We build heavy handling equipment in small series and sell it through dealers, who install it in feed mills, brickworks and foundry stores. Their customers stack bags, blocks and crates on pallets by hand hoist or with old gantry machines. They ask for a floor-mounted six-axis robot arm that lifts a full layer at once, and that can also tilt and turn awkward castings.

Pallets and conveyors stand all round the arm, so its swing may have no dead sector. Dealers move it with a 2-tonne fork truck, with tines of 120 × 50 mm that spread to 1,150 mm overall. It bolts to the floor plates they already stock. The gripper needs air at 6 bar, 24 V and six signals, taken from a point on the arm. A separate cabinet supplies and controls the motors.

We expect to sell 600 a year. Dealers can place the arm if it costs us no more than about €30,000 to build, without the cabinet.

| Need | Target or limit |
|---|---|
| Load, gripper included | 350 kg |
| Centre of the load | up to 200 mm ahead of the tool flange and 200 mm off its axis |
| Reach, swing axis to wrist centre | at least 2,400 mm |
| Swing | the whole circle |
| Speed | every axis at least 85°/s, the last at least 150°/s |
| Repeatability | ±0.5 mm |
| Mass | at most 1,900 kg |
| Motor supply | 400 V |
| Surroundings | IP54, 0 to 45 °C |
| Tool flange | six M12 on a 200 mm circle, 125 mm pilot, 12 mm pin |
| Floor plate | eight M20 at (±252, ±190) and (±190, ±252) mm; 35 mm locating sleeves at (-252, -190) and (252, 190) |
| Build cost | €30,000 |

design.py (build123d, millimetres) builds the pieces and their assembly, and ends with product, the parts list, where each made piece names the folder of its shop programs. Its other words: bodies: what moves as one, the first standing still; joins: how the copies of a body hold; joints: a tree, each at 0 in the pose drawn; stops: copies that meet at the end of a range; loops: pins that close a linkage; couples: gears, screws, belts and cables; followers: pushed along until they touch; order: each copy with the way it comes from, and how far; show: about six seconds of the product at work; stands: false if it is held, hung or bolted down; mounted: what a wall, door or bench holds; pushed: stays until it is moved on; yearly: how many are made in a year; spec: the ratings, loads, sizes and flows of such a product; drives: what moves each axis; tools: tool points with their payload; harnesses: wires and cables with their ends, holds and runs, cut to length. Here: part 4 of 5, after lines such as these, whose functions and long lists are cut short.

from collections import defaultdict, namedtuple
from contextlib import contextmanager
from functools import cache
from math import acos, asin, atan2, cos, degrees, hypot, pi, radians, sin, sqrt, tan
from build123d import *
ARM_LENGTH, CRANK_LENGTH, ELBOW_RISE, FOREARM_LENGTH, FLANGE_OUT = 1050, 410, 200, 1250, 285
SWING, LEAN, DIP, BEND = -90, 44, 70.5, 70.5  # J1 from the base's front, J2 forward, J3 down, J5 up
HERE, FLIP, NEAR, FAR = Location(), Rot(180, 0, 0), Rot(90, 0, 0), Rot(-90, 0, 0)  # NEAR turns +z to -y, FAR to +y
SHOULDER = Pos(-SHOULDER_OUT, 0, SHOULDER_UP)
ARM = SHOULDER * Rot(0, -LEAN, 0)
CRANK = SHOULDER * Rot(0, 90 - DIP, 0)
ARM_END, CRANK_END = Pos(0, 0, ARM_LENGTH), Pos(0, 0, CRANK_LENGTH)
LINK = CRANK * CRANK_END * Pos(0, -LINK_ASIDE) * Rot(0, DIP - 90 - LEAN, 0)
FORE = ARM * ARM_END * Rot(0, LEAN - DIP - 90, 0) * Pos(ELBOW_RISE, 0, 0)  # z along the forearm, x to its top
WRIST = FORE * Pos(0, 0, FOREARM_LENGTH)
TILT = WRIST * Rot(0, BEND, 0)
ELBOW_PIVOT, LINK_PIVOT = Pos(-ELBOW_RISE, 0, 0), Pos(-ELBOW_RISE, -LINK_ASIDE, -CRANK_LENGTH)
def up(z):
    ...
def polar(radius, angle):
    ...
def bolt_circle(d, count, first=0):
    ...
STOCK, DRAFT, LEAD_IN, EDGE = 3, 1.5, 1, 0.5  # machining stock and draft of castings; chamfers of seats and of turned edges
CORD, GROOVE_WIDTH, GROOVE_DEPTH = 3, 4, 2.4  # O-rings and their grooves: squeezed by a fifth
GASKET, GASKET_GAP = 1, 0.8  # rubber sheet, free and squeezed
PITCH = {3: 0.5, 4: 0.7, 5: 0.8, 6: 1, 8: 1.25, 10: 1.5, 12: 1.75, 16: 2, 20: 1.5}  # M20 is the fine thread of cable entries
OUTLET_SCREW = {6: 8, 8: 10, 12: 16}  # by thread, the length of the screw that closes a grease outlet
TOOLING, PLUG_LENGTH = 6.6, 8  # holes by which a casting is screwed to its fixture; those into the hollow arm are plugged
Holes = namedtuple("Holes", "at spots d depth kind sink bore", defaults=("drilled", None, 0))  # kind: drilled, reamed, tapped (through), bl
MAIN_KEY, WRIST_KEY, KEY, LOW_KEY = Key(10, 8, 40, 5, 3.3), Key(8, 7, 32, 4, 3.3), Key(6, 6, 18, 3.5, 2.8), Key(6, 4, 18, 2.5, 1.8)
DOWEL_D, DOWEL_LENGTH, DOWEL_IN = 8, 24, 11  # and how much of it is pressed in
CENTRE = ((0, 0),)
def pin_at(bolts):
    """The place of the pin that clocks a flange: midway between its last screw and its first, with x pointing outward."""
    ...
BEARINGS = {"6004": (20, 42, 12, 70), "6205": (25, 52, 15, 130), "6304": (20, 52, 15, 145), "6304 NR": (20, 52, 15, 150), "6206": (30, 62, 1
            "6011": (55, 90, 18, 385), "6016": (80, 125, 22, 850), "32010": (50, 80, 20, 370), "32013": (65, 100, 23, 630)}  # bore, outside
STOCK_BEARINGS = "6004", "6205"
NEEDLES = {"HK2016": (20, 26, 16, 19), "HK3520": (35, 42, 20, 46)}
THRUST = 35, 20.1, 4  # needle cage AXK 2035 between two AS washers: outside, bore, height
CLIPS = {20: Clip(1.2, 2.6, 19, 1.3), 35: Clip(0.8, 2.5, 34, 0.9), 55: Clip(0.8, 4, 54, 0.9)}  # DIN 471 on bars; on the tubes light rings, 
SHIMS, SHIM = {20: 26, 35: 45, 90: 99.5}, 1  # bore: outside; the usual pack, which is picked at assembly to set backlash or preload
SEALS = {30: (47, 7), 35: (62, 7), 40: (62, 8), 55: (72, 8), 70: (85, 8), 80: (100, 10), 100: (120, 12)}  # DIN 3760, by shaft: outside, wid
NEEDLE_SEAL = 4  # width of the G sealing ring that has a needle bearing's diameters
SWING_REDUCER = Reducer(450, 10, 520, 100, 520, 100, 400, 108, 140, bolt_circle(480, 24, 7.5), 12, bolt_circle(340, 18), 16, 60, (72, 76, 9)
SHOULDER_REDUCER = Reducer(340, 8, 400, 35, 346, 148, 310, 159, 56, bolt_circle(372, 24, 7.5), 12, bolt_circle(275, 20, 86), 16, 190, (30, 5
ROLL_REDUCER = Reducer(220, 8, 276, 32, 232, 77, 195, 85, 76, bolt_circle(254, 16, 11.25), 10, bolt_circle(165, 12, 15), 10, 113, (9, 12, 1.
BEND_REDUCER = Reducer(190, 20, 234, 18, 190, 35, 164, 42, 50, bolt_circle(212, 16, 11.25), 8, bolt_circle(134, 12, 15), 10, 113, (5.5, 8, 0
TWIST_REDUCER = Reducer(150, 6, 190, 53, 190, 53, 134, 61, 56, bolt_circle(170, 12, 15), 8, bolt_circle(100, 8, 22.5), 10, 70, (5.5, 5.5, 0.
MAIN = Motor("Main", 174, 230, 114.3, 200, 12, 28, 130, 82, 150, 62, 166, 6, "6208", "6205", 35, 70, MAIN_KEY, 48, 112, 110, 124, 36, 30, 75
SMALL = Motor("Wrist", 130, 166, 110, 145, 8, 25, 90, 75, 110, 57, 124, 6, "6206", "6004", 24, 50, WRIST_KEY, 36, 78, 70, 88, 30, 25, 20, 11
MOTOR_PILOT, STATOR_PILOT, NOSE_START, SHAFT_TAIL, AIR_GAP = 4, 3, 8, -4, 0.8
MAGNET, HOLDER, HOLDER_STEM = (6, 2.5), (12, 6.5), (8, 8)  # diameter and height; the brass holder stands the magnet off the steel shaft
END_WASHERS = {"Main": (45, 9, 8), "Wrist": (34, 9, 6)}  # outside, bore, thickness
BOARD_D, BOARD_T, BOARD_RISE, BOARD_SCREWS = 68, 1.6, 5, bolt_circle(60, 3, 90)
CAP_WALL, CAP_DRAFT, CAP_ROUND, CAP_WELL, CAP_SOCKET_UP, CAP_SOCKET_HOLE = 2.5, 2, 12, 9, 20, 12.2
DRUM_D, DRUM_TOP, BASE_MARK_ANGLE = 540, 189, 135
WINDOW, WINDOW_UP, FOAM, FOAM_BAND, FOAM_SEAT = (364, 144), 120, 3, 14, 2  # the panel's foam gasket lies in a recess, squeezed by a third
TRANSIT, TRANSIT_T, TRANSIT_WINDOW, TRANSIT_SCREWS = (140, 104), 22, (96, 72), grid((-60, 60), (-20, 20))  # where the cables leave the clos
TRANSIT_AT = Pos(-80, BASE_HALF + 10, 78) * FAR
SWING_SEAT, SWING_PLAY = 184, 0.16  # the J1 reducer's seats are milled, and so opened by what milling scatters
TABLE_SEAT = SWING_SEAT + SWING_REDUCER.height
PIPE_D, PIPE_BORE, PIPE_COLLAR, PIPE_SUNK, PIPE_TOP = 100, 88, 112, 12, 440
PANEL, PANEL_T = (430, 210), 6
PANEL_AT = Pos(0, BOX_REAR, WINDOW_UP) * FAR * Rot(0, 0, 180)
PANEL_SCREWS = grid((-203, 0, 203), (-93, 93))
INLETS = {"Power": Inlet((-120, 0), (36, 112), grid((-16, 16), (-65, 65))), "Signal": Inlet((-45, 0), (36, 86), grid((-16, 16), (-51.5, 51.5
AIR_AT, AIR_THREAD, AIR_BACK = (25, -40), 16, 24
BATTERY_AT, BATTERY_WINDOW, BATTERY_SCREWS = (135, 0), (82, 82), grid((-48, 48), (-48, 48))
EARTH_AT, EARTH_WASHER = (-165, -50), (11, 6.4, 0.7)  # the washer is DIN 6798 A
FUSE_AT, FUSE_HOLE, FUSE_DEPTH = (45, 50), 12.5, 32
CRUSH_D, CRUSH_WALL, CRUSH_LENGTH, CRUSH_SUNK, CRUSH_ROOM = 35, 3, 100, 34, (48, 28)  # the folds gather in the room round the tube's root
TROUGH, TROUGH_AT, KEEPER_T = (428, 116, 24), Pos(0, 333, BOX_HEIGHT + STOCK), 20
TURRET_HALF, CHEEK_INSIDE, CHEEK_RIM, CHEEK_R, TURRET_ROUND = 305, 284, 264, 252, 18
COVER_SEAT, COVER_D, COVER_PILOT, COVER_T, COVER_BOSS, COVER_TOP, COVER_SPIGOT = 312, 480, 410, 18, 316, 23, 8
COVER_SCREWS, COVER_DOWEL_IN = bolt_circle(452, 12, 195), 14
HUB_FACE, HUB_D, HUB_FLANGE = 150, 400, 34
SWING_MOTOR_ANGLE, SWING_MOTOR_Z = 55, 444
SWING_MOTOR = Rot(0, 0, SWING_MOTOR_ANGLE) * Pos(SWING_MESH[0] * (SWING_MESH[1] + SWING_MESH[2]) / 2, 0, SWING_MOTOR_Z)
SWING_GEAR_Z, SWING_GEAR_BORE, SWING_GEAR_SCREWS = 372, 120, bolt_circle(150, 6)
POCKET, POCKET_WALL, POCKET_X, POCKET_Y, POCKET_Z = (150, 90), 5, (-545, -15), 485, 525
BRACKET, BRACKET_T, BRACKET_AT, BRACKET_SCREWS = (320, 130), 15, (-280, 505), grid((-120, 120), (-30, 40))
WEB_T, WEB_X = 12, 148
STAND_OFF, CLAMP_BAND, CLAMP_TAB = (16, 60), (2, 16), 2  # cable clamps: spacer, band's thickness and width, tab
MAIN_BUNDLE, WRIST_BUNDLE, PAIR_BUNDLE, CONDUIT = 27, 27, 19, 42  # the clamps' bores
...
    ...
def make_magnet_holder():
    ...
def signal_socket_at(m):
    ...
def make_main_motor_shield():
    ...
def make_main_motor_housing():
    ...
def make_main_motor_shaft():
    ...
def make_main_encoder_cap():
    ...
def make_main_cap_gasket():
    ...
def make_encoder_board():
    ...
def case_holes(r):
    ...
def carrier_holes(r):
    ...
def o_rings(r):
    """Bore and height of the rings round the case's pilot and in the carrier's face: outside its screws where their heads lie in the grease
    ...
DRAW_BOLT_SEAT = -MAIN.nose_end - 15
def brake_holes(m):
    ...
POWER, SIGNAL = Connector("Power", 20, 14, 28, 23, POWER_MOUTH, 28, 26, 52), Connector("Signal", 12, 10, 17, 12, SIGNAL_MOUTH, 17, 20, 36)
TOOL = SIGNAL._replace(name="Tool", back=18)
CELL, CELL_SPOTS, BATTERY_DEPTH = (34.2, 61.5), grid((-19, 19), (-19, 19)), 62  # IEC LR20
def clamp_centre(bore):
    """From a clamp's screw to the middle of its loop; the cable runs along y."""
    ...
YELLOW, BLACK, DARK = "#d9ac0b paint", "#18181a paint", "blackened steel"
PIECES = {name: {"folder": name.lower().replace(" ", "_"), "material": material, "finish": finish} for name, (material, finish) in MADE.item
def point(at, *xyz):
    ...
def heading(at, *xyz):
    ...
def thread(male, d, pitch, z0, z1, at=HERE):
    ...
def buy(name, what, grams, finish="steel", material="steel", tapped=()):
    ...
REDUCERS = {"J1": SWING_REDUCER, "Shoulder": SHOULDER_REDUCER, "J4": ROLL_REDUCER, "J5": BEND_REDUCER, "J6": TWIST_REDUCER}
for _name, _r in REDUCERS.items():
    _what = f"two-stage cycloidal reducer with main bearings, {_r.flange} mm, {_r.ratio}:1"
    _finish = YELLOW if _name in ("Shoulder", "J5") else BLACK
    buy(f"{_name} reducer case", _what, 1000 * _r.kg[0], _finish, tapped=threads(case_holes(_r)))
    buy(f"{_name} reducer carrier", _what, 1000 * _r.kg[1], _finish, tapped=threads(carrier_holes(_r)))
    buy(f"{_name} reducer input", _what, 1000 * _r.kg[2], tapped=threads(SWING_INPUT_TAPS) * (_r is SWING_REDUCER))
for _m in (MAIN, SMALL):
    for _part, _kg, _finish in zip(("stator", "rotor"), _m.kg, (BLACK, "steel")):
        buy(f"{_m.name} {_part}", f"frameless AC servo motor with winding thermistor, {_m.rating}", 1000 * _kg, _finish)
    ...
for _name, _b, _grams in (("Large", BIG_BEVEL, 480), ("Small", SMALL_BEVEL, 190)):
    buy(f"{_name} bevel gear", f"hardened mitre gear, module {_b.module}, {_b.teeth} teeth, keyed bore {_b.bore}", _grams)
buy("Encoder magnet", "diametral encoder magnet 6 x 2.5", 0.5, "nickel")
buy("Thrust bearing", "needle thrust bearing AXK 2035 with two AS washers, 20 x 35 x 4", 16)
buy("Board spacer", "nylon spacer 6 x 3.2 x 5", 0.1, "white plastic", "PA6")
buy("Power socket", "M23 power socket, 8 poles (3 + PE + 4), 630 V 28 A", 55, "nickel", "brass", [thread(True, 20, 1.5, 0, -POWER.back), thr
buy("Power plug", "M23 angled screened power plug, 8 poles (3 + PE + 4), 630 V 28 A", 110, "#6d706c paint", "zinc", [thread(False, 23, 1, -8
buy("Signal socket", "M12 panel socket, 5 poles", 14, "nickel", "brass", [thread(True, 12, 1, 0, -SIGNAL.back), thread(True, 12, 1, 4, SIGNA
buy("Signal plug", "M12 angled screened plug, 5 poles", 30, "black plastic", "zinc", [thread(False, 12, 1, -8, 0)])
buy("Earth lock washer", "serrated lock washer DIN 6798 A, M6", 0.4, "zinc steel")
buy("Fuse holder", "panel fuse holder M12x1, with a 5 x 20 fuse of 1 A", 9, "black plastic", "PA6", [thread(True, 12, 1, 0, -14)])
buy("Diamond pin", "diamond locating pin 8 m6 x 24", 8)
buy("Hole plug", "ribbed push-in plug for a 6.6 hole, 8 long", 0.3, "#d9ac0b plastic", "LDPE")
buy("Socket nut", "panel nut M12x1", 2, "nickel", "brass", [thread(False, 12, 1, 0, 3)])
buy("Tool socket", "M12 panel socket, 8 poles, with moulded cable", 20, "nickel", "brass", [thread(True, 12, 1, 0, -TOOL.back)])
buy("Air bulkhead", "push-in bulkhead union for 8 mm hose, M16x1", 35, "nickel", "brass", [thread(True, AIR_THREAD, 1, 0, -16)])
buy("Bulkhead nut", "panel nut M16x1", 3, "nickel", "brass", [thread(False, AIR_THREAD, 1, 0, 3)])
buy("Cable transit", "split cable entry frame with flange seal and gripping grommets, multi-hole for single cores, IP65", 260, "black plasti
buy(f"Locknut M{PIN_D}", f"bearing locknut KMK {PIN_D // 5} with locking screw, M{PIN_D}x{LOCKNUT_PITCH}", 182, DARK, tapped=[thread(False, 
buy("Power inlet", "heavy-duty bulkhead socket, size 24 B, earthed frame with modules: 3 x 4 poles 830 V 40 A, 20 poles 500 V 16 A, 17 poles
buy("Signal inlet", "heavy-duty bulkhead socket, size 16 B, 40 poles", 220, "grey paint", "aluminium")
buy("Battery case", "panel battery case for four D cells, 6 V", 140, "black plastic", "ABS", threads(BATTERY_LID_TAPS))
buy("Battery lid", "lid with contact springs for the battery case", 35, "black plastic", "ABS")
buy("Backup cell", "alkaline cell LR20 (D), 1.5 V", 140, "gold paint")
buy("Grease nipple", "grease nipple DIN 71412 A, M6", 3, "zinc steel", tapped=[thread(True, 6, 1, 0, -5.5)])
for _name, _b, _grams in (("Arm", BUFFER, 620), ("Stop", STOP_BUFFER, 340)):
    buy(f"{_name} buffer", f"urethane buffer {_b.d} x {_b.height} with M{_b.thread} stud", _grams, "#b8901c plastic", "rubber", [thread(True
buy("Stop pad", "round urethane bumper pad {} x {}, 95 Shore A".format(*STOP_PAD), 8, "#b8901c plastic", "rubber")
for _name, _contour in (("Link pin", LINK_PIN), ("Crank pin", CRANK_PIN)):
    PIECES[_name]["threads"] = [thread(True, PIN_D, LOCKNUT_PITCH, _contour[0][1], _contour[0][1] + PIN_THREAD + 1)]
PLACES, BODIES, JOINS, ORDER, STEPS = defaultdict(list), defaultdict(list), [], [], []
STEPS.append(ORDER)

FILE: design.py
def copy_of(piece, body, at):
    PLACES[piece].append(at)
    BODIES[body].append(f"{piece}-{len(PLACES[piece])}")
    return BODIES[body][-1]


def step(copies, side, travel=150):
    """The copies come in from the +z of side."""
    STEPS[-1].append({"put": list(copies), **({"from": heading(side), "travel": travel} if STEPS[-1] else {})})


def fit(piece, body, at, side=None, travel=150, **joined):
    """One copy in a step of its own; press=, glue= or weld= name what it is joined to."""
    name = copy_of(piece, body, at)
    step([name], side or at, travel)
    JOINS.extend([name, other, how] for how, other in joined.items())
    return name


@contextmanager
def aside(name, side, travel=300):
    """What is fitted within is built on the bench, and then comes in as one."""
    STEPS.append([])
    yield
    steps = STEPS.pop()
    STEPS[-1].append({"group": name, "steps": steps})
    step(["@" + name], side, travel)


def screws(size, length, body, frame, holes=Holes(HERE, CENTRE, 0, 0), round_a_tube=False, locked=False, patched=False):
    """Class 12.9. Thread lock goes on those that spin, clamp something soft, could drop into gears or close a hole into the grease; on plastics, which it cracks, a nylon patch."""
    piece = f"Screw M{size}x{length}" + " with thread lock" * locked + " with nylon patch" * patched
    PIECES[piece] = {"bought": f"ISO4762 M{size}x{length}", "finish": DARK}
    if length > 20 * size:
        buy(piece, f"socket-head motor tie bolt, M{size}, {length} long", 0.0065 * size ** 2 * length, DARK, tapped=[thread(True, size, PITCH[size], 4 * size - length, -length)])
    seat = frame * holes.at * up(-holes.sink[1] if holes.sink else 0)
    names = [copy_of(piece, body, seat * Pos(*spot)) for spot in holes.spots]
    if round_a_tube:
        for way in (-1, 1):
            STEPS[-1].append({"put": [n for n, spot in zip(names, holes.spots) if way * spot[1] > 0], "path": [heading(seat, 0, 0, length + 5), heading(seat, 0, 200 * way, 0)]})
    else:
        step(names, seat, length + 40)
    return names


def bearing(number, at, shaft_body, housing_body, side=None):
    bore, outside, width, grams = BEARINGS[number]
    names = []
    for ring, body in (("inner", shaft_body), ("outer", housing_body)):
        piece = f"Bearing {number} {ring} ring"
        buy(piece, f"{'tapered roller' if number.startswith('3') else 'sealed ball'} bearing {number}, {bore} x {outside} x {width}", grams / 2)
        if number in STOCK_BEARINGS:
            PIECES[piece] = {"bought": f"BEARING {number}"}
        names.append(copy_of(piece, body, at))
    step(names, side or at)
    return names


def pressed(*pairs):
    JOINS.extend([a, b, "press"] for a, b in pairs)


def needle(number, body, at, tube, side):
    bore, outside, width, grams = NEEDLES[number]
    buy(f"Needle bearing {number}", f"drawn-cup needle bearing {number}, {bore} x {outside} x {width}", grams)
    fit(f"Needle bearing {number}", body, at, side, press=tube)


def tube_bearings(axis, number):
    """In each end of a tube a seal, and before it one needle bearing or two, which so run in the grease of that end's gear room."""
    train, tube, (bore, outside, _, _) = TRAINS[axis], f"{axis} shaft", NEEDLES[number]
    buy(f"Needle seal {bore}", f"radial shaft seal G {bore} x {outside} x {NEEDLE_SEAL}, NBR", 0.05 * bore, "black rubber", "rubber NBR")
    for end, depths in zip((FORE * up(train.start) * FLIP, FORE * up(train.end)), needle_depths(axis)):
        fit(f"Needle seal {bore}", tube, end * up(-depths[0] - NEEDLE_SEAL), press=f"{tube}-1")
        for depth in depths:
            needle(number, tube, end * up(-depth), f"{tube}-1", end)


def seal(shaft, body, at, housing, side=None):  # its rubber jacket is sold 0.2 to 0.4 over the bore, and drawn as fitted
    buy(f"Lip seal {shaft}", f"radial shaft seal DIN 3760, {shaft} x {SEALS[shaft][0]} x {SEALS[shaft][1]}, NBR", 0.5 * shaft, "black rubber", "rubber NBR")
    fit(f"Lip seal {shaft}", body, at, side, press=housing)


def key(size, d, z, body, frame, shaft, way_out=None):
    """A key pressed into its P9 seat; inside a housing it is brought in along way_out."""
    piece = f"Key {size.width}x{size.height}x{size.length}"
    buy(piece, f"parallel key DIN 6885 A, {size.width} x {size.height} x {size.length}", 0.0073 * size.width * size.height * size.length)
    name = fit(piece, body, frame * key_at(d, z), press=shaft)
    if way_out:
        STEPS[-1][-1] = {"put": [name], "path": [heading(frame, size.height, 0, 0), heading(frame, 0, 0, way_out)]}


def o_ring(bore, body, at, side):
    PIECES[f"O-ring {bore}"] = {"bought": f"ORING {bore}x{CORD}", "material": "rubber NBR"}
    fit(f"O-ring {bore}", body, at, side)


def face_ring(body, frame, groove):
    o_ring(groove.bore, body, frame * groove.at * up(CORD / 2 - GROOVE_DEPTH), frame * groove.at)


def shim(bore, thickness, body, at, side=None):
    piece = f"Shim {bore}x{thickness}"
    buy(piece, f"pack of steel shim rings, {bore} x {SHIMS[bore]} x {thickness}", 0.006 * (SHIMS[bore] ** 2 - bore ** 2) * thickness)
    fit(piece, body, at, side)


def circlip(d, body, at, shaft, side):
    """Spread over the shaft's end, and let into the groove that starts at at."""
    clip, piece = CLIPS[d], f"Circlip {d}"
    buy(piece, f"{'circlip DIN 471' if d == SMALL_BEVEL.bore else 'light-duty flat-wire retaining ring'}, {d} x {clip.thickness}", 0.02 * d * clip.band * clip.thickness, DARK, "spring steel")
    PIECES[piece]["flexible"] = True
    fit(piece, body, at * up((clip.width - clip.thickness) / 2), side, snap=shaft)


def clocking(body, at, holder, sunk=DOWEL_IN):
    """A diamond pin, pressed into the face at; a pilot centres the joint, so the pin bears sideways only."""
    fit("Diamond pin", body, at * up(-sunk), press=holder)


def outlet(body, frame, holes):
    screws(holes.d, OUTLET_SCREW[holes.d], body, frame, holes, locked=True)


def greasing(body, frame, holes):
    """A nipple in the first hole. A screw closes a second one: beside a reducer it only lets the pressure off after greasing, as the outlet lies beyond."""
    fit("Grease nipple", body, frame * holes.at * Pos(*holes.spots[0]))
    for spot in holes.spots[1:]:
        outlet(body, frame, holes._replace(spots=(spot,)))


def reducer(name, at, case_body, carrier_body, *driven, carrier_at=None):
    """Case, carrier and, with its body and place, the input; then the two O-rings and the case's pin.
    The carrier's pin is pressed into the piece that the carrier seats on, so that no press force passes through the main bearings."""
    r, carrier_at = REDUCERS[name], carrier_at or at
    parts = [copy_of(f"{name} reducer case", case_body, at), copy_of(f"{name} reducer carrier", carrier_body, carrier_at)]
    if driven:
        parts.append(copy_of(f"{name} reducer input", *driven))
    step(parts, at)
    for (bore, z), body, side in zip(o_rings(r), (case_body, carrier_body), (at * FLIP, at)):
        o_ring(bore, body, at * up(z), side)
    clocking(case_body, at * pin_at(r.case_bolts) * FLIP, parts[0])
    return parts


MOTORS = {}


def motor(axis, m, body, at, pinion, end_screw, plug_turn):
    """Builds a servo motor with its pinion, and screws it on at its place. Both faces of the stator get flange sealant."""
    turning, front, rear = f"{axis} rotor", at * FLIP, at * up(m.shield + m.stator)
    top, keys, brake_at = at * up(motor_length(m)), motor_shaft_sizes(m)[1], at * up(brake_floor(m) - m.brake_height)
    bore, _, width, _ = BEARINGS[m.front_bearing]
    cap = top * up(GASKET_GAP)
    with aside(f"{axis} motor", at):
        shield = fit(f"{m.name} motor shield", body, at)
        rings = bearing(m.front_bearing, at * up(m.shield - STATOR_PILOT - 1 - width), turning, body)
        with aside(f"{axis} motor's rotor", at):
            shaft = fit(f"{m.name} motor shaft", turning, at)
            rotor = fit(f"{m.name} rotor", turning, at * up(m.shield + (m.stator - m.rotor_length) / 2), press=shaft)
            key(*keys[1], turning, at, shaft)
            holder = fit("Magnet holder", turning, top * up(SHAFT_TAIL), glue=shaft)
            fit("Encoder magnet", turning, top * up(SHAFT_TAIL + HOLDER[1] - MAGNET[1]), glue=holder)
        pressed(*zip(rings, (shaft, shield)))
        seal(bore, body, at * up(SEALS[bore][1] - MOTOR_PILOT - 0.5) * FLIP * up(-0.5), shield)
        stator = fit(f"{m.name} stator", body, at * up(m.shield))
        with aside(f"{axis} motor's rear", at):
            fit(f"{m.name} motor housing", body, rear)
            fit(f"{m.name} wave spring", body, at * up(brake_floor(m) + BEARINGS[m.rear_bearing][2]), front)
            pressed((bearing(m.rear_bearing, at * up(brake_floor(m)), turning, body, front)[0], shaft))  # the outer ring slides, and so takes up tolerance and heat
            brake = copy_of(f"{m.name} brake body", body, brake_at)
            step([brake, copy_of(f"{m.name} brake disc", turning, brake_at)], front)
            screws(5, 35, body, brake_at, brake_holes(m), locked=True)
            power = fit("Power socket", body, rear * power_socket_at(m))
        screws(m.tie, tie_length(m), body, rear, housing_cuts(m)[1][0])
        step([copy_of("Board spacer", body, top * Pos(*spot)) for spot in BOARD_SCREWS], top)
        board = fit("Encoder board", body, top * up(BOARD_RISE))
        screws(3, 12, body, top, Holes(up(BOARD_RISE + BOARD_T), BOARD_SCREWS, 0, 0), locked=True)
        fit(f"{m.name} cap gasket", body, top)
        with aside(f"{axis} motor's cap", at):
            fit(f"{m.name} encoder cap", body, cap)
            signal = fit("Signal socket", body, cap * signal_socket_at(m))
            nut = copy_of("Socket nut", body, cap * signal_socket_at(m) * up(-CAP_WALL) * FLIP)
            STEPS[-1].append({"put": [nut], "path": [heading(top * signal_socket_at(m), 0, 0, -12), heading(top, 0, 0, -40)]})
        screws(4, 10, body, cap, Holes(up(CAP_WALL), bolt_circle(m.cap_circle, 4, 45), 0, 0), patched=True)
        face_ring(body, at, shield_groove(m))
        key(*keys[0], turning, at, shaft)
        if pinion in GEARS:
            end = at * up(-NOSE_START - GEARS[pinion].length)
            fit(pinion, turning, end, front, press=shaft)  # warmed to 120 C, and drawn on by the end screw, which spares the bearings
            fit(f"{m.name} end washer", turning, end * FLIP)
            screws(8, end_screw, turning, end * FLIP * up(END_WASHERS[m.name][2]), locked=True)
        else:
            fit(pinion, turning, at, front)
            screws(8, end_screw, turning, at * up(DRAW_BOLT_SEAT) * FLIP, locked=True)
    screws(m.thread, 45 if m is MAIN else 40, body, at, shield_cuts(m)[-1], locked=True)
    plugs = {c: seat * up(c.mouth) * Rot(0, 0, plug_turn) for c, seat in ((POWER, rear * power_socket_at(m)), (SIGNAL, cap * signal_socket_at(m)))}
    MOTORS[axis] = dict(size=m, body=body, at=at, stator=stator, rotor=rotor, brake=brake, power=power, signal=signal, board=board, plugs=plugs)


def meshing(toward, teeth, back, mate_teeth):
    """The turn of a gear that meshes with one whose tooth stands at 0; toward and back are the angles at which each sees the other."""
    return back + (180 + toward * teeth) / mate_teeth


# base and swing
fit("Base", "base", HERE)
clocking("base", BASE_SEATS[-1].at, "Base-1")
for _end in STOP_ENDS:
    fit("Stop pad", "base", STOP_AT * _end * up(STOP_REACH) * FLIP, HERE, glue="Base-1")
with aside("swing stop", HERE):
    fit("Swing stop", "swing stop", STOP_AT)  # it slides in grease
    for _end in STOP_ENDS:
        fit("Crush tube", "swing stop", STOP_AT * _end * up(-CRUSH_SUNK), glue="Swing stop-1")
fit("Stop keeper", "base", TROUGH_AT)
screws(12, 45, "base", TROUGH_AT, KEEPER_HOLES, locked=True)
outlet("base", HERE, BASE_DRAIN)
fit("Cable pipe", "base", up(SWING_SEAT), glue="Base-1")  # retaining compound seals the collar, and the reducer holds it down
SWING_AT, SWING_TURN = up(TABLE_SEAT) * FLIP, Rot(0, 0, SWING_MOTOR_ANGLE)
with aside("J1 reducer", HERE):
    reducer("J1", SWING_AT, "turret", "base", "J1 input", SWING_TURN)
screws(16, 130, "base", SWING_AT, carrier_holes(SWING_REDUCER), locked=True)
fit("Swing gear", "J1 input", SWING_TURN * up(SWING_GEAR_Z))
screws(8, 30, "J1 input", SWING_TURN * up(SWING_GEAR_Z), SWING_GEAR_HOLES, locked=True)
fit("Swing table", "turret", HERE)
face_ring("turret", HERE, TABLE_ABOVE[-1])
clocking("turret", TABLE_PIN, "Swing table-1")
with aside("turret", HERE):
    fit("Turret", "turret", HERE)
    seal(PIPE_D, "turret", TURRET_UNDER[2].at * up(-TURRET_UNDER[2].depth), "Turret-1")
screws(12, 160, "turret", HERE, TURRET_FOOT_HOLES)
greasing("turret", HERE, TURRET_GREASE)
fit("Arm buffer", "turret", TURRET_BUFFER_TAP.at)
fit("Pipe liner", "base", up(PIPE_TOP), press="Cable pipe-1")
ORDER.append({"put": [copy_of("Loom bracket", "turret", LOOM_BRACKET_AT)], "path": [[0, -60, 0], [300, 0, 0]]})
screws(8, 25, "turret", LOOM_BRACKET_AT, foot_holes(LOOM_BRACKET), locked=True)
for _stop in TURRET_STOPS:
    fit("Stop buffer", "turret", _stop.at)
fit("Swing dog", "turret", DOG_SEAT)
screws(12, 25, "turret", DOG_SEAT, DOG_HOLES)
for _k, _at in enumerate(BRACKETS):
    with aside(f"fork pocket {_k + 1}", _at):  # fillet welds, MAG
        _plate = fit("Pocket plate", "turret", _at)
        _webs = [fit("Pocket web", "turret", _at * Pos(x + WEB_T / 2, 0, BRACKET_T) * Rot(0, -90, 0), _at, weld=_plate) for x in (-WEB_X, WEB_X)]
        _pocket = fit("Fork pocket", "turret", Pos(0, (-POCKET_Y, POCKET_Y)[_k], POCKET_Z))
        JOINS.extend([_pocket, web, "weld"] for web in _webs)
    screws(12, 35, "turret", _at * up(CHEEK_INSIDE - TURRET_HALF) * Rot(0, 180, 0), Holes(HERE, BRACKET_SCREWS, 0, 0))
motor("J1", MAIN, "turret", SWING_MOTOR, "Swing pinion", 30, 65)

# shoulder
with aside("lower arm and crank", ARM * Rot(0, LEAN, 0)):
    fit("Lower arm", "lower arm", ARM)
    for _stop in ARM_STOPS:
        fit("Stop buffer", "lower arm", ARM * _stop.at)
    for _holes in ARM_TOOLING:
        for _x, _z in _holes.spots:
            fit("Hole plug", "lower arm", ARM * _holes.at * Pos(_x, _z, -PLUG_LENGTH - 1.5 - abs(_x) * tan(radians(DRAFT))), press="Lower arm-1")
    _journal = fit("Shoulder journal", "lower arm", ARM * NEAR * up(JOURNAL_FACE), press="Lower arm-1")
    pressed((bearing("6016", ARM * NEAR * up(JOURNAL_FACE), "lower arm", "crank")[0], _journal))  # each reducer locates its own link, so the outer ring floats in the crank
    fit("Crank", "crank", CRANK, NEAR)
    outlet("lower arm", ARM, ARM_DRAIN)
    outlet("crank", CRANK, CRANK_DRAIN)
for _axis, _body, _side, _hub in (("J2", "lower arm", SIDES[1], ARM * ARM_HUB[0].at), ("J3", "crank", SIDES[0], CRANK * CRANK_HUB[0].at)):
    _at, _cover = SHOULDER * _side * up(HUB_FACE), SHOULDER * _side * up(COVER_SEAT)
    with aside(f"{_axis} reducer", _at):
        reducer("Shoulder", _hub, _body, "turret", carrier_at=_at)
    screws(12, 55, _body, _hub, case_holes(SHOULDER_REDUCER))
    clocking("turret", _cover * pin_at(COVER_SCREWS), "Turret-1", COVER_DOWEL_IN)
    with aside(f"{_axis} cover", _cover, 150):
        _seat = fit("Shoulder cover", "turret", _cover)
        clocking("turret", _cover * COVER_PINS[0].at, _seat)
    screws(16, 45, "turret", _cover, COVER_INNER_HOLES)
    screws(16, 45, "turret", _cover, COVER_OUTER_HOLES)
    greasing("turret", _cover, COVER_GREASE)
    motor(_axis, MAIN, "turret", _cover * up(COVER_TOP), "Shoulder reducer input", 35, 180 * (_axis == "J2"))

# elbow housing and forearm
BACKWARD = FORE * FLIP
with aside("upper arm", ARM):
    fit("Elbow housing", "upper arm", FORE)
    seal(TRAINS["J4"].d, "upper arm", FORE * CASE_SEAL.at * up(SEALS[TRAINS["J4"].d][1] - CASE_SEAL.depth) * FLIP, "Elbow housing-1", FORE)  # its lip faces the gears
    _, _ring = bearing("6011", FORE * CASE_FRONT[2].at * up(-CASE_FRONT[2].depth), "J4 shaft", "upper arm")
    JOINS.append([_ring, "Elbow housing-1", "glue"])  # the tube floats in this bearing, so retaining compound keeps it in its seat
    face_ring("upper arm", FORE, CASE_FRONT[-1])
    clocking("upper arm", FORE * ROOT_PIN, "Elbow housing-1")
    fit("Forearm", "upper arm", FORE)
    screws(12, 40, "upper arm", FORE, FOREARM_HOLES, round_a_tube=True)
    seal(TRAINS["J4"].d, "upper arm", FORE * FOREARM_SEAL.at * up(-FOREARM_SEAL.depth), "Forearm-1")  # a pointed fitting sleeve leads the tube past its lip, and into the bearing
    greasing("upper arm", FORE, FOREARM_GREASE)
for _side in SIDES:
    _at = ARM * ARM_END * _side
    fit("Elbow spacer", "upper arm", _at * up(ELBOW_BOSS_HALF))
    seal(80, "lower arm", _at * up(FORK_HALF + 4 + SEALS[80][1]) * FLIP, "Lower arm-1", _at)  # at all pivots the lips face out: spent grease lifts them, and dirt shuts them
    pressed((bearing("32013", _at * up(ELBOW_PIN_HALF) * FLIP, "upper arm", "lower arm", _at)[1], "Lower arm-1"))
fit("Elbow pin", "upper arm", FORE * ELBOW_PIVOT * NEAR * up(ELBOW_PIN_HALF), travel=420)
END_PLATE_AT = FORE * ELBOW_PIVOT * FAR * up(ELBOW_PIN_HALF)
fit("Elbow end plate", "upper arm", END_PLATE_AT)
screws(8, 25, "upper arm", END_PLATE_AT, END_PLATE_HOLES, locked=True)
for _side in SIDES:
    _at = ARM * ARM_END * _side
    shim(90, SHIM, "lower arm", _at * up(ELBOW_PIN_HALF))
    fit("Elbow cap", "lower arm", _at * up(EAR_FACE))
    screws(8, 20, "lower arm", _at * up(EAR_FACE), ELBOW_CAP_HOLES)
    greasing("lower arm", _at * up(EAR_FACE), ELBOW_CAP_GREASE)

# rear link: a pair of tapered rollers in each eye shares its pull evenly
with aside("rear link", LINK * Rot(0, 90, 0)):
    fit("Rear link", "rear link", LINK)
    for _k, (_body, _pin) in enumerate((("crank", "Crank pin-1"), ("upper arm", "Link pin-1"))):
        for _side in (1, 0):
            _floor, _seal_floor = (LINK * seats[_side][_k].at * up(-seats[_side][_k].depth) for seats in (LINK_SEATS, LINK_SEAL_SEATS))
            if not _side:
                fit("Cone spacer", _body, _floor * FLIP, NEAR)
            pressed(*zip(bearing("32010", _floor, _body, "rear link"), (_pin, "Rear link-1")))
            seal(SLEEVE_D, "rear link", _seal_floor, "Rear link-1")
        greasing("rear link", LINK, LINK_GREASE[_k])
for _side in SIDES:
    fit("Link sleeve", "upper arm", FORE * LINK_PIVOT * _side * up(CONE_FACE), press="Elbow housing-1")
fit("Link pin", "upper arm", FORE * CASE_EARS[0].at, travel=200)
screws(6, 16, "upper arm", FORE * CASE_EARS[0].at, LINK_PIN_HOLES, locked=True)
fit(f"Locknut M{PIN_D}", "upper arm", FORE * LINK_PIVOT * FAR * up(PIN_GRIP / 2))
with aside("crank pin", NEAR, 200):
    fit("Crank pin", "crank", CRANK * CRANK_OUTER, press="Crank-1")  # chilled, and drawn home by its screws
    fit("Fillet ring", "crank", LINK * NEAR * up(CONE_FACE), FAR)
screws(8, 25, "crank", CRANK * CRANK_OUTER, CRANK_PIN_HOLES, locked=True)
fit("Crank spacer", "crank", LINK * FAR * up(CONE_FACE))
fit(f"Locknut M{PIN_D}", "crank", CRANK * CRANK_OUTER * up(-CRANK_PIN_GRIP) * FLIP)

# wrist, with the three nested shafts; their keys point to the near side
# All gears on them are keyed push fits, bedded against backlash and fretting in a retaining compound of the grade that can be pulled apart.
SHAFTS = FORE * Rot(0, 0, -90)
PINIONS = WRIST * Rot(0, 0, -90) * FLIP
BEND_INPUT, CROSS_SHAFT = (WRIST * NEAR * Rot(0, 0, meshing(0, b.teeth, -90, b.teeth)) for b in (BIG_BEVEL, SMALL_BEVEL))
CROSS_TURN = meshing(0, SMALL_BEVEL.teeth, -90, SMALL_BEVEL.teeth) + BEND
IDLER_TURN = meshing(90 - CROSS_TURN, TILT_MESH[1], -90, TILT_MESH[2])
FRONT_TURN = meshing(90 - IDLER_TURN, TILT_MESH[2], -90, TILT_MESH[1])
FRONT_SHAFT = TILT * FRONT_AT * Rot(0, 0, FRONT_TURN)
TWIST_INPUT = TILT * up(FRONT_AXIS) * Rot(0, 0, meshing(90 - FRONT_TURN, SMALL_BEVEL.teeth, -90, SMALL_BEVEL.teeth))
ROLL_AT = FORE * up(ROLL_SEAT)

with aside("wrist body", FORE):
    fit("Wrist body", "wrist", WRIST)
    clocking("wrist", WRIST * BODY_REAR[-1].at, "Wrist body-1")
    outlet("wrist", WRIST, BODY_DRAIN)
    with aside("J5 and J6 shafts", BACKWARD):
        fit("J5 shaft", "J5 shaft", SHAFTS)
        fit("Steady bush", "J5 shaft", FORE * up(STEADY_Z - STEADY[2] / 2), travel=750, glue="J5 shaft-1")  # set on a mandrel, while retaining compound is pressed in round it
        tube_bearings("J5", "HK2016")
        fit("J6 shaft", "J6 shaft", SHAFTS, BACKWARD, 1400)  # pointed fitting sleeves lead the shafts past the seals' lips
        circlip(35, "J5 shaft", FORE * up(shaft_clips("J5")[2]), "J5 shaft-1", FORE)
        with aside("bevel cartridge", FORE):
            fit("Bevel cartridge", "wrist", WRIST, press="Wrist body-1")
            for _at in (WRIST * up(CARTRIDGE_BEARING), WRIST * up(CARTRIDGE_END) * FLIP):
                pressed(*zip(bearing("6007", _at, "J5 shaft", "wrist", _at * FLIP), ("J5 shaft-1", "Bevel cartridge-1")))
        seal(35, "wrist", WRIST * up(NECK_SEAT + SEALS[35][1]) * FLIP, "Bevel cartridge-1")
        shim(35, -BIG_BEVEL.back - CARTRIDGE_END, "J5 shaft", WRIST * up(CARTRIDGE_END))
        key(*shaft_keys("J5")[1], "J5 shaft", SHAFTS, "J5 shaft-1")
        fit("Large bevel gear", "J5 shaft", PINIONS, FORE, glue="J5 shaft-1")
        fit("Thrust bearing", "J5 shaft", FORE * up(TRAINS["J5"].end))  # one at each end of the J5 tube locates the J6 shaft both ways
        shim(20, SHIM, "J6 shaft", FORE * up(TRAINS["J5"].end + THRUST[2]))
        key(*shaft_keys("J6")[1], "J6 shaft", SHAFTS, "J6 shaft-1", 60)
        fit("Small bevel gear", "J6 shaft", PINIONS, FORE, glue="J6 shaft-1")
    with aside("J4 reducer", BACKWARD):
        reducer("J4", ROLL_AT, "upper arm", "wrist", "J4 shaft", SHAFTS * up(ROLL_SEAT))
    screws(10, 100, "wrist", ROLL_AT, carrier_holes(ROLL_REDUCER))
    with aside("J4 shaft", BACKWARD):
        fit("J4 shaft", "J4 shaft", SHAFTS, glue="J4 reducer input-1")  # keyed, with retaining compound
        tube_bearings("J4", "HK3520")
        key(*shaft_keys("J4")[1], "J4 shaft", SHAFTS, "J4 shaft-1")
    with aside("J5 reducer", WRIST * NEAR):
        reducer("J5", WRIST * BEND_AT, "wrist", "tilt", "J5 input", BEND_INPUT, carrier_at=TILT * BEND_AT)
        for _z, _side in ((BIG_BEVEL.back, FAR), (SIDE_INNER - 20, NEAR)):
            needle("HK2016", "J5 input", BEND_INPUT * up(_z), "J5 reducer input-1", _side)
        key(LOW_KEY, BIG_BEVEL.bore, BIG_BEVEL.front + 11, "J5 input", BEND_INPUT, "J5 reducer input-1")
        fit("Large bevel gear", "J5 input", BEND_INPUT, FAR, glue="J5 reducer input-1")
        with aside("cross shaft", FAR):
            fit("Wrist shaft", "cross shaft", CROSS_SHAFT)
            circlip(20, "cross shaft", CROSS_SHAFT * up(WRIST_CLIPS[0]), "Wrist shaft-1", FAR)
            key(*WRIST_SHAFT_KEYS[0], "cross shaft", CROSS_SHAFT, "Wrist shaft-1")
            fit("Small bevel gear", "cross shaft", CROSS_SHAFT, FAR, glue="Wrist shaft-1")
    screws(8, 35, "wrist", WRIST * BEND_AT, case_holes(BEND_REDUCER), locked=True)
screws(10, 55, "upper arm", ROLL_AT, case_holes(ROLL_REDUCER), round_a_tube=True)
face_ring("wrist", WRIST, BODY_FAR[-1])
fit("Wrist lid", "wrist", WRIST * LID_AT)
screws(6, 16, "wrist", WRIST * LID_AT, LID_HOLES, locked=True)
greasing("wrist", WRIST * LID_AT, LID_GREASE)
circlip(20, "cross shaft", CROSS_SHAFT * up(WRIST_CLIPS[1]), "Wrist shaft-1", NEAR)
shim(20, SIDE_PAD - TILT_BORES[0].depth - WRIST_SHIM_SEAT, "cross shaft", CROSS_SHAFT * up(WRIST_SHIM_SEAT))
with aside("tilt housing", NEAR, 150):
    fit("Tilt housing", "tilt", TILT)
    clocking("tilt", TILT * TILT_INNER[-1].at, "Tilt housing-1")
screws(10, 25, "tilt", TILT, TILT_HOLES, locked=True)
pressed(*zip(bearing("6004", TILT * TILT_BORES[0].at * up(-TILT_BORES[0].depth), "cross shaft", "tilt"), ("Wrist shaft-1", "Tilt housing-1")))
with aside("front shaft", NEAR):
    fit("Wrist shaft", "front shaft", FRONT_SHAFT)
    circlip(20, "front shaft", FRONT_SHAFT * up(WRIST_CLIPS[1]), "Wrist shaft-2", NEAR)
    shim(20, SHIM, "front shaft", FRONT_SHAFT * up(WRIST_SHIM_SEAT))
    for _number, _z, _side in (("6304", WRIST_CLIPS[0] + CLIPS[20].width, FAR), ("6304 NR", WRIST_SHIM_SEAT + SHIM, NEAR)):  # snap ring and retainer locate the shaft both ways
        pressed(*zip(bearing(_number, FRONT_SHAFT * up(_z), "front shaft", "tilt", _side), ("Wrist shaft-2", "Tilt housing-1")))
    circlip(20, "front shaft", FRONT_SHAFT * up(WRIST_CLIPS[0]), "Wrist shaft-2", FAR)
    key(*WRIST_SHAFT_KEYS[0], "front shaft", FRONT_SHAFT, "Wrist shaft-2")
_gear = fit("Small bevel gear", "front shaft", FRONT_SHAFT, glue="Wrist shaft-2")
ORDER[-1] = {"put": [_gear], "path": [heading(TILT, 0, SMALL_BEVEL.back - SMALL_BEVEL.front + 1, 0), heading(TILT, 0, 0, 150)]}
for _pad, _body, _at, _shaft in zip(PADS, ("cross shaft", "front shaft"), (CROSS_SHAFT, FRONT_SHAFT), ("Wrist shaft-1", "Wrist shaft-2")):
    fit("Bearing retainer", "tilt", TILT * _pad)
    screws(5, 12, "tilt", TILT * _pad, Holes(up(RETAINER_T), RETAINER_SCREWS, 0, 0), locked=True)
    shim(20, SIDE_GEARS - SIDE_PAD, _body, _at * up(SIDE_PAD))
    key(*WRIST_SHAFT_KEYS[1], _body, _at, _shaft, 60)
    fit("Wrist gear", _body, _at * up(SIDE_GEARS), glue=_shaft)
    circlip(20, _body, _at * up(WRIST_CLIPS[2]), _shaft, NEAR)
with aside("idler", NEAR):
    fit("Idler pin", "tilt", TILT * IDLER_AT)
    for _z in (SIDE_GEARS - 2, IDLER_TOP - BEARINGS["6004"][2]):
        pressed(*zip(bearing("6004", TILT * IDLER_AT * up(_z), "tilt", "idler"), ("Idler pin-1", "Idler gear-1")))
    fit("Idler gear", "idler", TILT * IDLER_AT * Rot(0, 0, IDLER_TURN) * up(SIDE_GEARS - 2))
screws(8, 25, "tilt", TILT * IDLER_AT * up(IDLER_SCREW), locked=True)
fit("Gear cover gasket", "tilt", TILT * NEAR * up(SIDE_FACE))
SIDE_COVER_AT = TILT * NEAR * up(SIDE_FACE + GASKET_GAP)
fit("Gear cover", "tilt", SIDE_COVER_AT)
screws(6, 16, "tilt", SIDE_COVER_AT, SIDE_COVER_HOLES, locked=True)
outlet("tilt", SIDE_COVER_AT, SIDE_COVER_OUTLET)
with aside("J6 reducer", TILT):
    reducer("J6", TILT * NOSE_AT, "tilt", "flange", "J6 input", TWIST_INPUT)
    key(*WRIST_SHAFT_KEYS[0], "J6 input", TWIST_INPUT, "J6 reducer input-1", -40)
    fit("Small bevel gear", "J6 input", TWIST_INPUT, TILT * FLIP, glue="J6 reducer input-1")
screws(8, 55, "tilt", TILT * NOSE_AT, case_holes(TWIST_REDUCER), locked=True)
with aside("tool flange", TILT, 150):
    fit("Tool flange", "flange", TILT * up(FLANGE_OUT))
    clocking("flange", TILT * up(FLANGE_OUT) * FLANGE_PIN.at, "Tool flange-1")
screws(10, 25, "flange", TILT * up(FLANGE_OUT), FLANGE_HOLES, locked=True)
greasing("tilt", TILT, TILT_GREASE)
outlet("flange", TILT * up(FLANGE_OUT), FLANGE_OUTLET)

# gears and motors behind the elbow; the gears push on by hand, so no force goes down the shafts into the wrist
for _axis, _train in TRAINS.items():
    _body, _clips = f"{_axis} shaft", shaft_clips(_axis)
    if _train.bore:
        circlip(_train.d, _body, FORE * up(_clips[1]), f"{_body}-1", BACKWARD)
    else:
        fit("Thrust bearing", "J5 shaft", FORE * up(TRAINS["J5"].start) * FLIP)
        shim(_train.d, SHIM, _body, FORE * up(_train.gear_z + ELBOW_MESH[3]), BACKWARD)  # picked for 0.1 of end play
    key(*shaft_keys(_axis)[0], _body, SHAFTS, f"{_body}-1", -450)
    fit(f"{_axis} gear", _body, SHAFTS * up(_train.gear_z), BACKWARD, glue=f"{_body}-1")
    circlip(_train.d, _body, FORE * up(_clips[0]), f"{_body}-1", BACKWARD)
PIECES["Dowel"] = {"bought": "ISO2338 8x24"}
DOWEL_LINE = degrees(atan2(PLATE_DOWELS[1][1] - PLATE_DOWELS[0][1], PLATE_DOWELS[1][0] - PLATE_DOWELS[0][0]))
for _piece, _spot in zip(("Dowel", "Diamond pin"), PLATE_DOWELS):
    fit(_piece, "upper arm", FORE * CASE_REAR * Pos(*_spot, -CASE_DOWELS.depth + 1) * Rot(0, 0, DOWEL_LINE), press="Elbow housing-1")
with aside("motor plate", BACKWARD):  # metal to metal on flange sealant, as it sets the gears; the film isn't drawn
    fit("Motor plate", "upper arm", FORE * CASE_REAR)
    pressed((bearing("6004", FORE * CASE_REAR, "J6 shaft", "upper arm", FORE)[1], "Motor plate-1"))  # the shaft floats in it
screws(8, 30, "upper arm", FORE * CASE_REAR, PLATE_HOLES)
greasing("upper arm", FORE * CASE_REAR, PLATE_GREASE)
for _axis, _end_screw, _plug_turn in (("J4", 80, 180), ("J5", 55, -45), ("J6", 25, 205)):
    motor(_axis, SMALL, "upper arm", FORE * CASE_REAR * MOTOR_SEATS[_axis] * Rot(0, 0, TRAINS[_axis].sockets), f"{_axis} pinion", _end_screw, _plug_turn)

# zero marks, bonded in line when the arm is calibrated; they tell the motor's turn, and its encoder the rest. J2 and J3 have gauge holes instead
FLANGE_CONE = degrees(atan2(-FLANGE_RIM - FLANGE_BACK, (FLANGE_D - TWIST_REDUCER.body) / 2 + 2 - EDGE))
for _on, _body, _at in (("Base-1", "base", BASE_MARK_AT),
                        ("J1 reducer case-1", "turret", Rot(0, 0, BASE_MARK_ANGLE + SWING) * key_at(SWING_REDUCER.body, DRUM_TOP + 13)),
                        ("J4 reducer case-1", "upper arm", ROLL_AT * Rot(0, 0, 90) * key_at(ROLL_REDUCER.body, ROLL_REDUCER.body_length - 9)),
                        ("Wrist body-1", "wrist", WRIST * Rot(0, 0, 90) * key_at(NECK_FLANGE, NECK_FACE + 9)),
                        ("J5 reducer case-1", "wrist", WRIST * BEND_AT * Rot(0, 0, -90) * key_at(BEND_REDUCER.body, BEND_REDUCER.body_length - 8)),
                        ("Tilt housing-1", "tilt", TILT * NEAR * Rot(0, 0, -90) * key_at(2 * SIDE_R, SIDE_FACE + STOCK) * Rot(0, DRAFT, 0) * Pos(SIDE_FACE + STOCK - SIDE_INNER - 9, 0)),
                        ("J6 reducer case-1", "tilt", TILT * NOSE_AT * Rot(0, 0, 60) * key_at(TWIST_REDUCER.body, TWIST_REDUCER.body_length - 9)),
                        ("Tool flange-1", "flange", TILT * Rot(0, 0, 60) * key_at(FLANGE_D - 2 * EDGE, FLANGE_OUT - FLANGE_RIM) * Rot(0, 90 - FLANGE_CONE, 0) * Pos(22, 0))):
    fit("Zero mark", _body, _at, travel=20, glue=_on)


# The amplifiers, the stop circuit and the supplies stand in the cabinet, and reach the arm by the two inlets.
#   400 V, three phases for each axis, from its amplifier: 16 A to J1-J3 on 4 mm2, 7.5 A to J4-J6 on 1.5 mm2; screened power cable, with its own earth core
#     peaks of a second are 2.4 times that; the main motors reach 3000 rpm with their field weakened
#   90 V, 0.6 A for each brake, from the brake outputs, which the stop button cuts with the amplifiers: a screened pair in the power cable
#   each winding's thermistor, to its amplifier's trip input: a second screened pair in the power cable
#   5 V, 0.1 A for each encoder, and its RS-485 line on a twisted pair: screened signal cable
#   6 V from the four backup cells, through a 1 A fuse and two splices to each encoder's pins of the signal inlet: signal cable
#   24 V, 1.5 A and six signals for the tool, from the cabinet's I/O, and air at 6 bar: tool cable and hose, to the bracket on the elbow
# Every screen is clamped in its plug's shell, and a signal cable's also on its inlet's frame. Between inlet and loom bracket the power cables are stripped to their cores.
ENDS, HOLDS, CABLES, LOOSE_CORES, HARNESSES = {}, {}, [], [], []
WALL_WAY = ((9, 0), (11, -35), (22, -65))  # leads are dressed along the motor housing's wall: distance from it, angle
PHASES = (("1", "U", "brown"), ("PE", "PE", "green-yellow"), ("3", "W", "grey"), ("4", "V", "black"))  # by the pins of the M23 servo insert, whose earth leads and is bonded to the shell
PAIRS = (("C", "TEMP+", "orange", 0.01), ("D", "TEMP-", "violet", 0.01), ("A", "BRAKE+", "red", 0.6), ("B", "BRAKE-", "white", 0.6))
TOOL_LEADS = (("TOOL 0V", "white", 1.5), ("TOOL +24V", "brown", 1.5), *((f"TOOL IO{k}", colour, 0.2) for k, colour in enumerate(("green", "yellow", "grey", "pink", "blue", "red"), 1)))
ENCODER_LEADS = (("+5V", "red"), ("GND", "black"), ("VBAT", "orange"), ("RS485_A", "yellow"), ("RS485_B", "green"))


def wire_end(on, by, at, **more):
    """An end whose wires leave along the z of at, with its pins in a row along x."""
    return {"on": on, "by": by, "at": point(at, 0, 0, 0), "out": heading(at), "row": heading(at, 1, 0, 0), **more}


def net_of(axis, net):
    return net if net in ("PE", "GND", "VBAT", "+5V") else f"{axis} {net}"


def clamp(name, bore, body, frame, holes, turn, number=0, raised=False, side=None):
    """A cushioned clamp on one of the holes, on a spacer if it is raised."""
    at = frame * holes.at * Pos(*holes.spots[number]) * Rot(0, 0, turn)
    buy(f"Cable clamp {bore}", f"rubber-cushioned cable clamp DIN 3016, {bore} mm", 0.9 * bore, BLACK)
    if raised:
        fit("Clamp spacer", body, at)
        at *= up(STAND_OFF[1])
    HOLDS[name] = {"by": fit(f"Cable clamp {bore}", body, at, side, 60), "at": point(at, *clamp_centre(bore)), "along": heading(at, 0, 1, 0)}
    screws(8, 75 if raised else 16, body, at * up(CLAMP_TAB))


def air_bulkhead(name, body, at, wall):
    ENDS[name] = wire_end(fit("Air bulkhead", body, at), "fitting", at * up(-AIR_BACK) * FLIP)
    fit("Bulkhead nut", body, at * up(-wall) * FLIP, travel=30)


buy("Clamp spacer", "steel spacer 16 x 8.4 x 60", 68, DARK)
HOLDS["base"] = {"by": copy_of("Cable transit", "base", TRANSIT_AT), "at": point(TRANSIT_AT, 0, 0, TRANSIT_T / 2), "along": heading(TRANSIT_AT)}
ORDER.append({"put": ["Cable transit-1"], "path": [[0, 80, 0], [0, 0, WINDOW_UP - TRANSIT_AT.position.Z], [0, 250, 0]]})
screws(6, 35, "base", TRANSIT_AT * up(TRANSIT_T), Holes(HERE, TRANSIT_SCREWS, 0, 0))
clamp("turret", MAIN_BUNDLE, "turret", LOOM_BRACKET_AT, LOOM_TAPS, -20)
clamp("shoulder", CONDUIT, "turret", LOOM_BRACKET_AT, LOOM_TAPS, 180, 1, raised=True)
clamp("floor rear", PAIR_BUNDLE, "turret", HERE, FLOOR_CLAMPS, 0)
clamp("floor side", PAIR_BUNDLE, "turret", HERE, FLOOR_CLAMPS, -45, 1)
clamp("near cheek", PAIR_BUNDLE, "turret", HERE, CHEEK_CLAMPS[0], 75)
clamp("far cheek", PAIR_BUNDLE, "turret", HERE, CHEEK_CLAMPS[1], 105)
clamp("arm hub", CONDUIT, "lower arm", ARM, ARM_CLAMP_TAPS[0], -56, raised=True, side=ARM)
for _name, _tap in zip(("arm middle", "arm head"), ARM_CLAMP_TAPS[1:]):
    clamp(_name, WRIST_BUNDLE, "lower arm", ARM, _tap, 0)
with aside("service bracket", FORE * SERVICE_AT):
    fit("Service bracket", "upper arm", FORE * SERVICE_AT)
    _air, _socket = (FORE * SERVICE_AT * hole.at for hole in SERVICE_HOLES)
    air_bulkhead("tool air", "upper arm", _air, SERVICE_BRACKET.wall)
    ENDS["tool signals"] = wire_end(fit("Tool socket", "upper arm", _socket), "mould", _socket * up(-TOOL.back) * FLIP)
    fit("Socket nut", "upper arm", _socket * up(-SERVICE_BRACKET.wall) * FLIP, travel=30)
screws(8, 20, "upper arm", FORE * SERVICE_AT, foot_holes(SERVICE_BRACKET))
clamp("elbow", WRIST_BUNDLE, "upper arm", FORE, CASE_CLAMP, 135, raised=True)
clamp("plate far", 21, "upper arm", FORE * CASE_REAR, PLATE_CLAMPS, -90, raised=True)
clamp("plate near", 16, "upper arm", FORE * CASE_REAR, PLATE_CLAMPS, 60, 1, raised=True)

for _name, _by, _amps in (("Power", "heavy-duty 49", 40), ("Signal", "heavy-duty 40", 10)):  # only the main motors' contacts bear 40 A
    ENDS[f"{_name} inlet"] = wire_end("Connector panel-1", _by, PANEL_AT * Pos(*INLETS[_name].at, PANEL_T - 18) * FLIP, drawn=f"{_name} inlet-1", amps=_amps, keyed="size", fitted_in_place=True)
ENDS["cells"] = wire_end("Battery case-1", "solder", PANEL_AT * Pos(*BATTERY_AT, PANEL_T - BATTERY_DEPTH) * FLIP, pitch=20)
ENDS["fuse"] = wire_end("Fuse holder-1", "solder", PANEL_AT * Pos(*FUSE_AT, PANEL_T - FUSE_DEPTH) * FLIP, pitch=6)
HOLDS["cell fork"] = {"at": [-10, 475, 175], "along": [-0.95, -0.2, 0.2]}
for _net, _z in (("GND", 175), ("VBAT", 195)):
    ENDS[f"{_net} splice"] = {"by": "splice", "at": [-65, 450, _z], "along": [0.9, 0.4, 0]}

for _k, (_axis, _motor) in enumerate(MOTORS.items()):
    _m = _motor["size"]
    _rear, _top = _motor["at"] * up(_m.shield + _m.stator), _motor["at"] * up(motor_length(_m))
    _mm2, _cable_mm2, _amps = (2.5, 4, 16) if _m is MAIN else (1.5, 1.5, 7.5)
    _leads = [(pin, net, colour, _amps * (net != "PE")) for pin, net, colour in PHASES] + list(PAIRS)
    _power = {"kind": f"8x{_cable_mm2} screened torsion robot cable 600 V", "d": 14 if _m is MAIN else 10.5}  # four cores, and two thin pairs
    _power_cores = [(4 * (_k + len(MOTORS) * (n // 4)) + n % 4 + 1, pin, net, f"{colour} {_cable_mm2 if n < 4 else 0.5} mm2", amps) for n, (pin, net, colour, amps) in enumerate(_leads)]
    _signal_cores = [(_k * len(ENCODER_LEADS) + pin, pin, *lead, 0.1) for pin, lead in enumerate(ENCODER_LEADS, 1)]
    for _c, _by, _cable, _cores in ((POWER, "M23 8", _power, _power_cores), (SIGNAL, "M12 5", {"kind": "5x0.25 screened twisted-pair robot cable"}, _signal_cores)):
        _plug, _exit = fit(f"{_c.name} plug", _motor["body"], _motor["plugs"][_c]), _motor["plugs"][_c] * Pos(_c.reach, 0, _c.elbow) * Rot(0, 90, 0)
        ENDS[f"{_axis} {_c.name}"] = wire_end(_motor[_c.name.lower()], _by, _exit, drawn=_plug, keyed="cable length and axis tag")
        CABLES.append({**_cable, "from": "jackets" if _c is POWER else "Signal inlet", "to": f"{_axis} {_c.name}",
                       "cores": [[net_of(_axis, net), str(inlet), str(pin), colour, amps] for inlet, pin, net, colour, amps in _cores]})
    LOOSE_CORES += [[net_of(_axis, net), f"Power inlet.{inlet}", f"jackets.{inlet}", f"{colour} PTFE flex 600 V", amps] for inlet, _, net, colour, amps in _power_cores]
    _back = _rear * power_socket_at(_m) * up(-POWER.back) * FLIP
    HARNESSES += [
        {"name": f"{_axis} motor leads", "after": _motor["stator"],
         "ends": {"winding": wire_end(_motor["stator"], "lead", _rear * Rot(0, 0, 120) * Pos(0, 8 - _m.room / 2, STATOR_PILOT), pitch=3),
                  "brake": wire_end(_motor["brake"], "lead", _rear * Rot(0, 0, -160) * Pos(0, 8 - _m.brake / 2, _m.room_depth - _m.brake_height) * FLIP, pitch=3),
                  "socket": wire_end(_motor["power"], "solder", _back, pins={lead[0]: point(_back, *spot, 0) for lead, spot in zip(_leads, bolt_circle(11, 8))}, fitted_in_place=True)},
         "runs": [{"via": ["winding", 155 if _m is MAIN else 108, *(point(_rear, *polar(_m.room / 2 - inset, angle), 14) for inset, angle in WALL_WAY), "socket"], "dressed": True},
                  {"via": ["brake", 182 if _m is MAIN else 132, *(point(_rear, *polar(_m.room / 2 - inset, 180 - angle), 14) for inset, angle in WALL_WAY), "socket"], "dressed": True}],
         "wires": [[net, f"brake.{n - 6}" if "BRAKE" in net else f"winding.{n}", f"socket.{pin}", f"{_mm2} mm2 PTFE 600 V {colour}" if n < 5 else f"AWG22 PTFE {colour}", amps]
                   for n, (pin, net, colour, amps) in enumerate(_leads, 1)]},
        {"name": f"{_axis} encoder leads", "after": _motor["board"],
         "ends": {"board": {"board": _motor["board"], "ref": "J1"}, "socket": wire_end(_motor["signal"], "lead", _top * up(GASKET_GAP) * signal_socket_at(_m) * up(-SIGNAL.back) * FLIP, pitch=1.5)},
         "runs": [{"via": ["board", 105 if _m is MAIN else 90, point(_top, 18, 0, 30), "socket"], "cover": "twisted"}],
         "wires": [[net, f"board.{pin}", f"socket.{pin}", f"AWG28 PTFE {colour}", 0.1] for pin, (net, colour) in enumerate(ENCODER_LEADS, 1)]}]

# The connector panel is wired while it stands off the base, and is screwed on last.
fit("Panel gasket", "base", PANEL_AT * up(-FOAM_SEAT))
with aside("connector panel", PANEL_AT):
    fit("Connector panel", "base", PANEL_AT)
    for _piece, (_spot, _screws) in PANEL_UNITS.items():
        fit(_piece, "base", PANEL_AT * Pos(*_spot, PANEL_T))
        screws(4, 10, "base", PANEL_AT * Pos(*_spot, PANEL_T), Holes(up(4), _screws, 0, 0))
    air_bulkhead("air inlet", "base", PANEL_AT * Pos(*AIR_AT, PANEL_T), PANEL_T)
    fit("Fuse holder", "base", PANEL_AT * Pos(*FUSE_AT, PANEL_T))
    fit("Socket nut", "base", PANEL_AT * Pos(*FUSE_AT) * FLIP)
    fit("Earth lock washer", "base", PANEL_AT * Pos(*EARTH_AT) * FLIP)
    EARTH_SCREW, = screws(6, 8, "base", PANEL_AT * Pos(*EARTH_AT) * FLIP * up(EARTH_WASHER[2]))
BOND_AT = PANEL_AT * Pos(*PANEL_SCREWS[0], PANEL_T)  # this washer cuts the paint, so that its screw earths the base
fit("Earth lock washer", "base", BOND_AT)
screws(6, 16, "base", BOND_AT * up(EARTH_WASHER[2]))
screws(6, 16, "base", PANEL_AT, PANEL_HOLES._replace(spots=PANEL_SCREWS[1:]))
BATTERY_TOP = PANEL_AT * Pos(*BATTERY_AT, PANEL_T + 4)
step([copy_of("Backup cell", "base", BATTERY_TOP * Pos(*spot, -CELL[1])) for spot in CELL_SPOTS], PANEL_AT)
fit("Battery lid", "base", BATTERY_TOP)
screws(4, 10, "base", BATTERY_TOP * up(4))


ENDS["earth"] = {"on": EARTH_SCREW, "by": "ring M6", "at": point(PANEL_AT, *EARTH_AT, 0), "out": heading(PANEL_AT, 0, 1, 0), "row": heading(PANEL_AT * FLIP)}
CABLES += [{"kind": "PU hose 8x6", "d": 8, "from": "air inlet", "to": "tool air"},
           {"kind": "8x0.25 screened robot cable", "from": "Signal inlet", "to": "tool signals",
            "cores": [[net, str(len(MOTORS) * len(ENCODER_LEADS) + pin), str(pin), colour, amps] for pin, (net, colour, amps) in enumerate(TOOL_LEADS, 1)]}]
for _axis, _way in (("J3", -1), ("J2", 1)):
    HOLDS[f"{_axis} fork"] = {"at": [-205, 475 * _way, 785], "along": [0.7, -0.55 * _way, -0.45]}
ENDS["jackets"] = {"by": "strip", "at": [-31, 107, 817], "along": [0.15, 0.34, 0.93], "body": "turret"}
HOLDS["J1 fork"] = {"at": [235, 135, 820], "along": [0.15, -0.1, -1]}
HOLDS["wrist fork"] = {"at": point(FORE, 210, 10, -280), "along": heading(FORE, 0, -0.95, -0.3)}
HARNESSES.append({
    "name": "Arm", "after": _plug, "ends": ENDS, "holds": HOLDS, "cables": CABLES,
    # Through J1 the motors' cores run singly, fine-stranded and loose in a sleeve, clamped untwisted with the axis at zero. Over the upright 700 mm they twist 260 degrees a metre, of some 650 that they bear.
    # Across J2 the wrist's cables hang in a soft polyurethane conduit between arm and cheek, in a loop that winds onto the reducer's case, which turns with the arm.
    "runs": [{"via": ["base", 1030, [-50, 150, 60], [0, 0, 220], [0, 0, PIPE_TOP], "turret", 44, "jackets"], "cover": "sleeve"},
             {"via": ["shoulder", 1130, [-75, 235, 645], [-176, 235, 900], [-300, 235, 1135], "arm hub"], "cover": "conduit 32"}] + [{"via": via, "cover": "ties"} for via in (
        ["Power inlet", 385, [110, 450, 110], [-30, 440, 70], "base"], ["Signal inlet", 350, [60, 440, 160], [-40, 400, 130], "base"], ["air inlet", 320, [-100, 470, 45], [-140, 410, 55], "base"], ["earth", 84, "Power inlet"],
        ["Signal inlet", 120, "cell fork", 160, "cells"], ["cell fork", 75, "fuse"], ["cell fork", 65, "GND splice"], ["cell fork", 70, "VBAT splice"],
        ["jackets", 385, [100, 145, 930], "J1 fork", 465, [265, 130, 600], "floor rear", 175, "floor side", 405, [95, -240, 560], [50, -320, 655], "near cheek", 270, "J3 fork", 127, "J3 Power"], ["J3 fork", 198, "J3 Signal"],
        ["J1 fork", 173, "J1 Power"], ["J1 fork", 115, "J1 Signal"],
        ["jackets", 590, [50, 170, 890], [115, 240, 790], [90, 295, 670], "far cheek", 270, "J2 fork", 127, "J2 Power"], ["J2 fork", 198, "J2 Signal"],
        ["jackets", 215, [0, 165, 885], "shoulder"],
        ["arm hub", 400, "arm middle", 151, "arm head", 575, point(ARM, 0, 245, ARM_LENGTH), "elbow", 250, "plate far", 170, "wrist fork", 168, "plate near"],
        ["elbow", 145, "tool air"], ["elbow", 175, "tool signals"],
        ["elbow", 195, "J5 Power"], ["elbow", 300, "J5 Signal"], ["wrist fork", 160, "J4 Power"], ["wrist fork", 195, "J4 Signal"], ["plate near", 155, "J6 Power"], ["plate near", 205, "J6 Signal"])],
    "wires": [*LOOSE_CORES, ["PE", "Power inlet.PE", "earth.1", "6 mm2 green-yellow"], ["CELLS+", "cells.1", "fuse.1", "AWG22 red", 0.1],
              ["VBAT", "fuse.2", "VBAT splice.1", "AWG22 orange", 0.1], ["GND", "cells.2", "GND splice.1", "AWG22 black", 0.1],
              *([net, f"{net} splice.1", f"Signal inlet.{k * len(ENCODER_LEADS) + pin}", f"AWG26 {colour}", 0.1]
                for k in range(len(MOTORS)) for pin, (net, colour) in enumerate(ENCODER_LEADS, 1) if net in ("VBAT", "GND"))]})


def placed(piece, shape):
    return [shape.moved(at) for at in PLACES[piece]]


if __name__ == "__main__":
    assembly = Compound(children=[
        *placed("Base", make_base()),  # Base
        *placed("Swing stop", make_swing_stop()),  # Swing stop
        *placed("Crush tube", make_crush_tube()),  # Crush tube
        *placed("Stop keeper", make_stop_keeper()),  # Stop keeper
        *placed("Cable pipe", make_cable_pipe()),  # Cable pipe
        *placed("Swing gear", make_swing_gear()),  # Swing gear
        *placed("Swing table", make_swing_table()),  # Swing table
        *placed("Turret", make_turret()),  # Turret
        *placed("Pipe liner", make_pipe_liner()),  # Pipe liner
        *placed("Loom bracket", make_loom_bracket()),  # Loom bracket
        *placed("Swing dog", make_swing_dog()),  # Swing dog
        *placed("Pocket plate", make_pocket_plate()),  # Pocket plate
        *placed("Pocket web", make_pocket_web()),  # Pocket web
        *placed("Fork pocket", make_fork_pocket()),  # Fork pocket
        *placed("Main motor shield", make_main_motor_shield()),  # Main motor shield
        *placed("Main motor shaft", make_main_motor_shaft()),  # Main motor shaft
        *placed("Magnet holder", make_magnet_holder()),  # Magnet holder
        *placed("Main motor housing", make_main_motor_housing()),  # Main motor housing
        *placed("Encoder board", make_encoder_board()),  # Encoder board
        *placed("Main cap gasket", make_main_cap_gasket()),  # Main cap gasket
        *placed("Main encoder cap", make_main_encoder_cap()),  # Main encoder cap
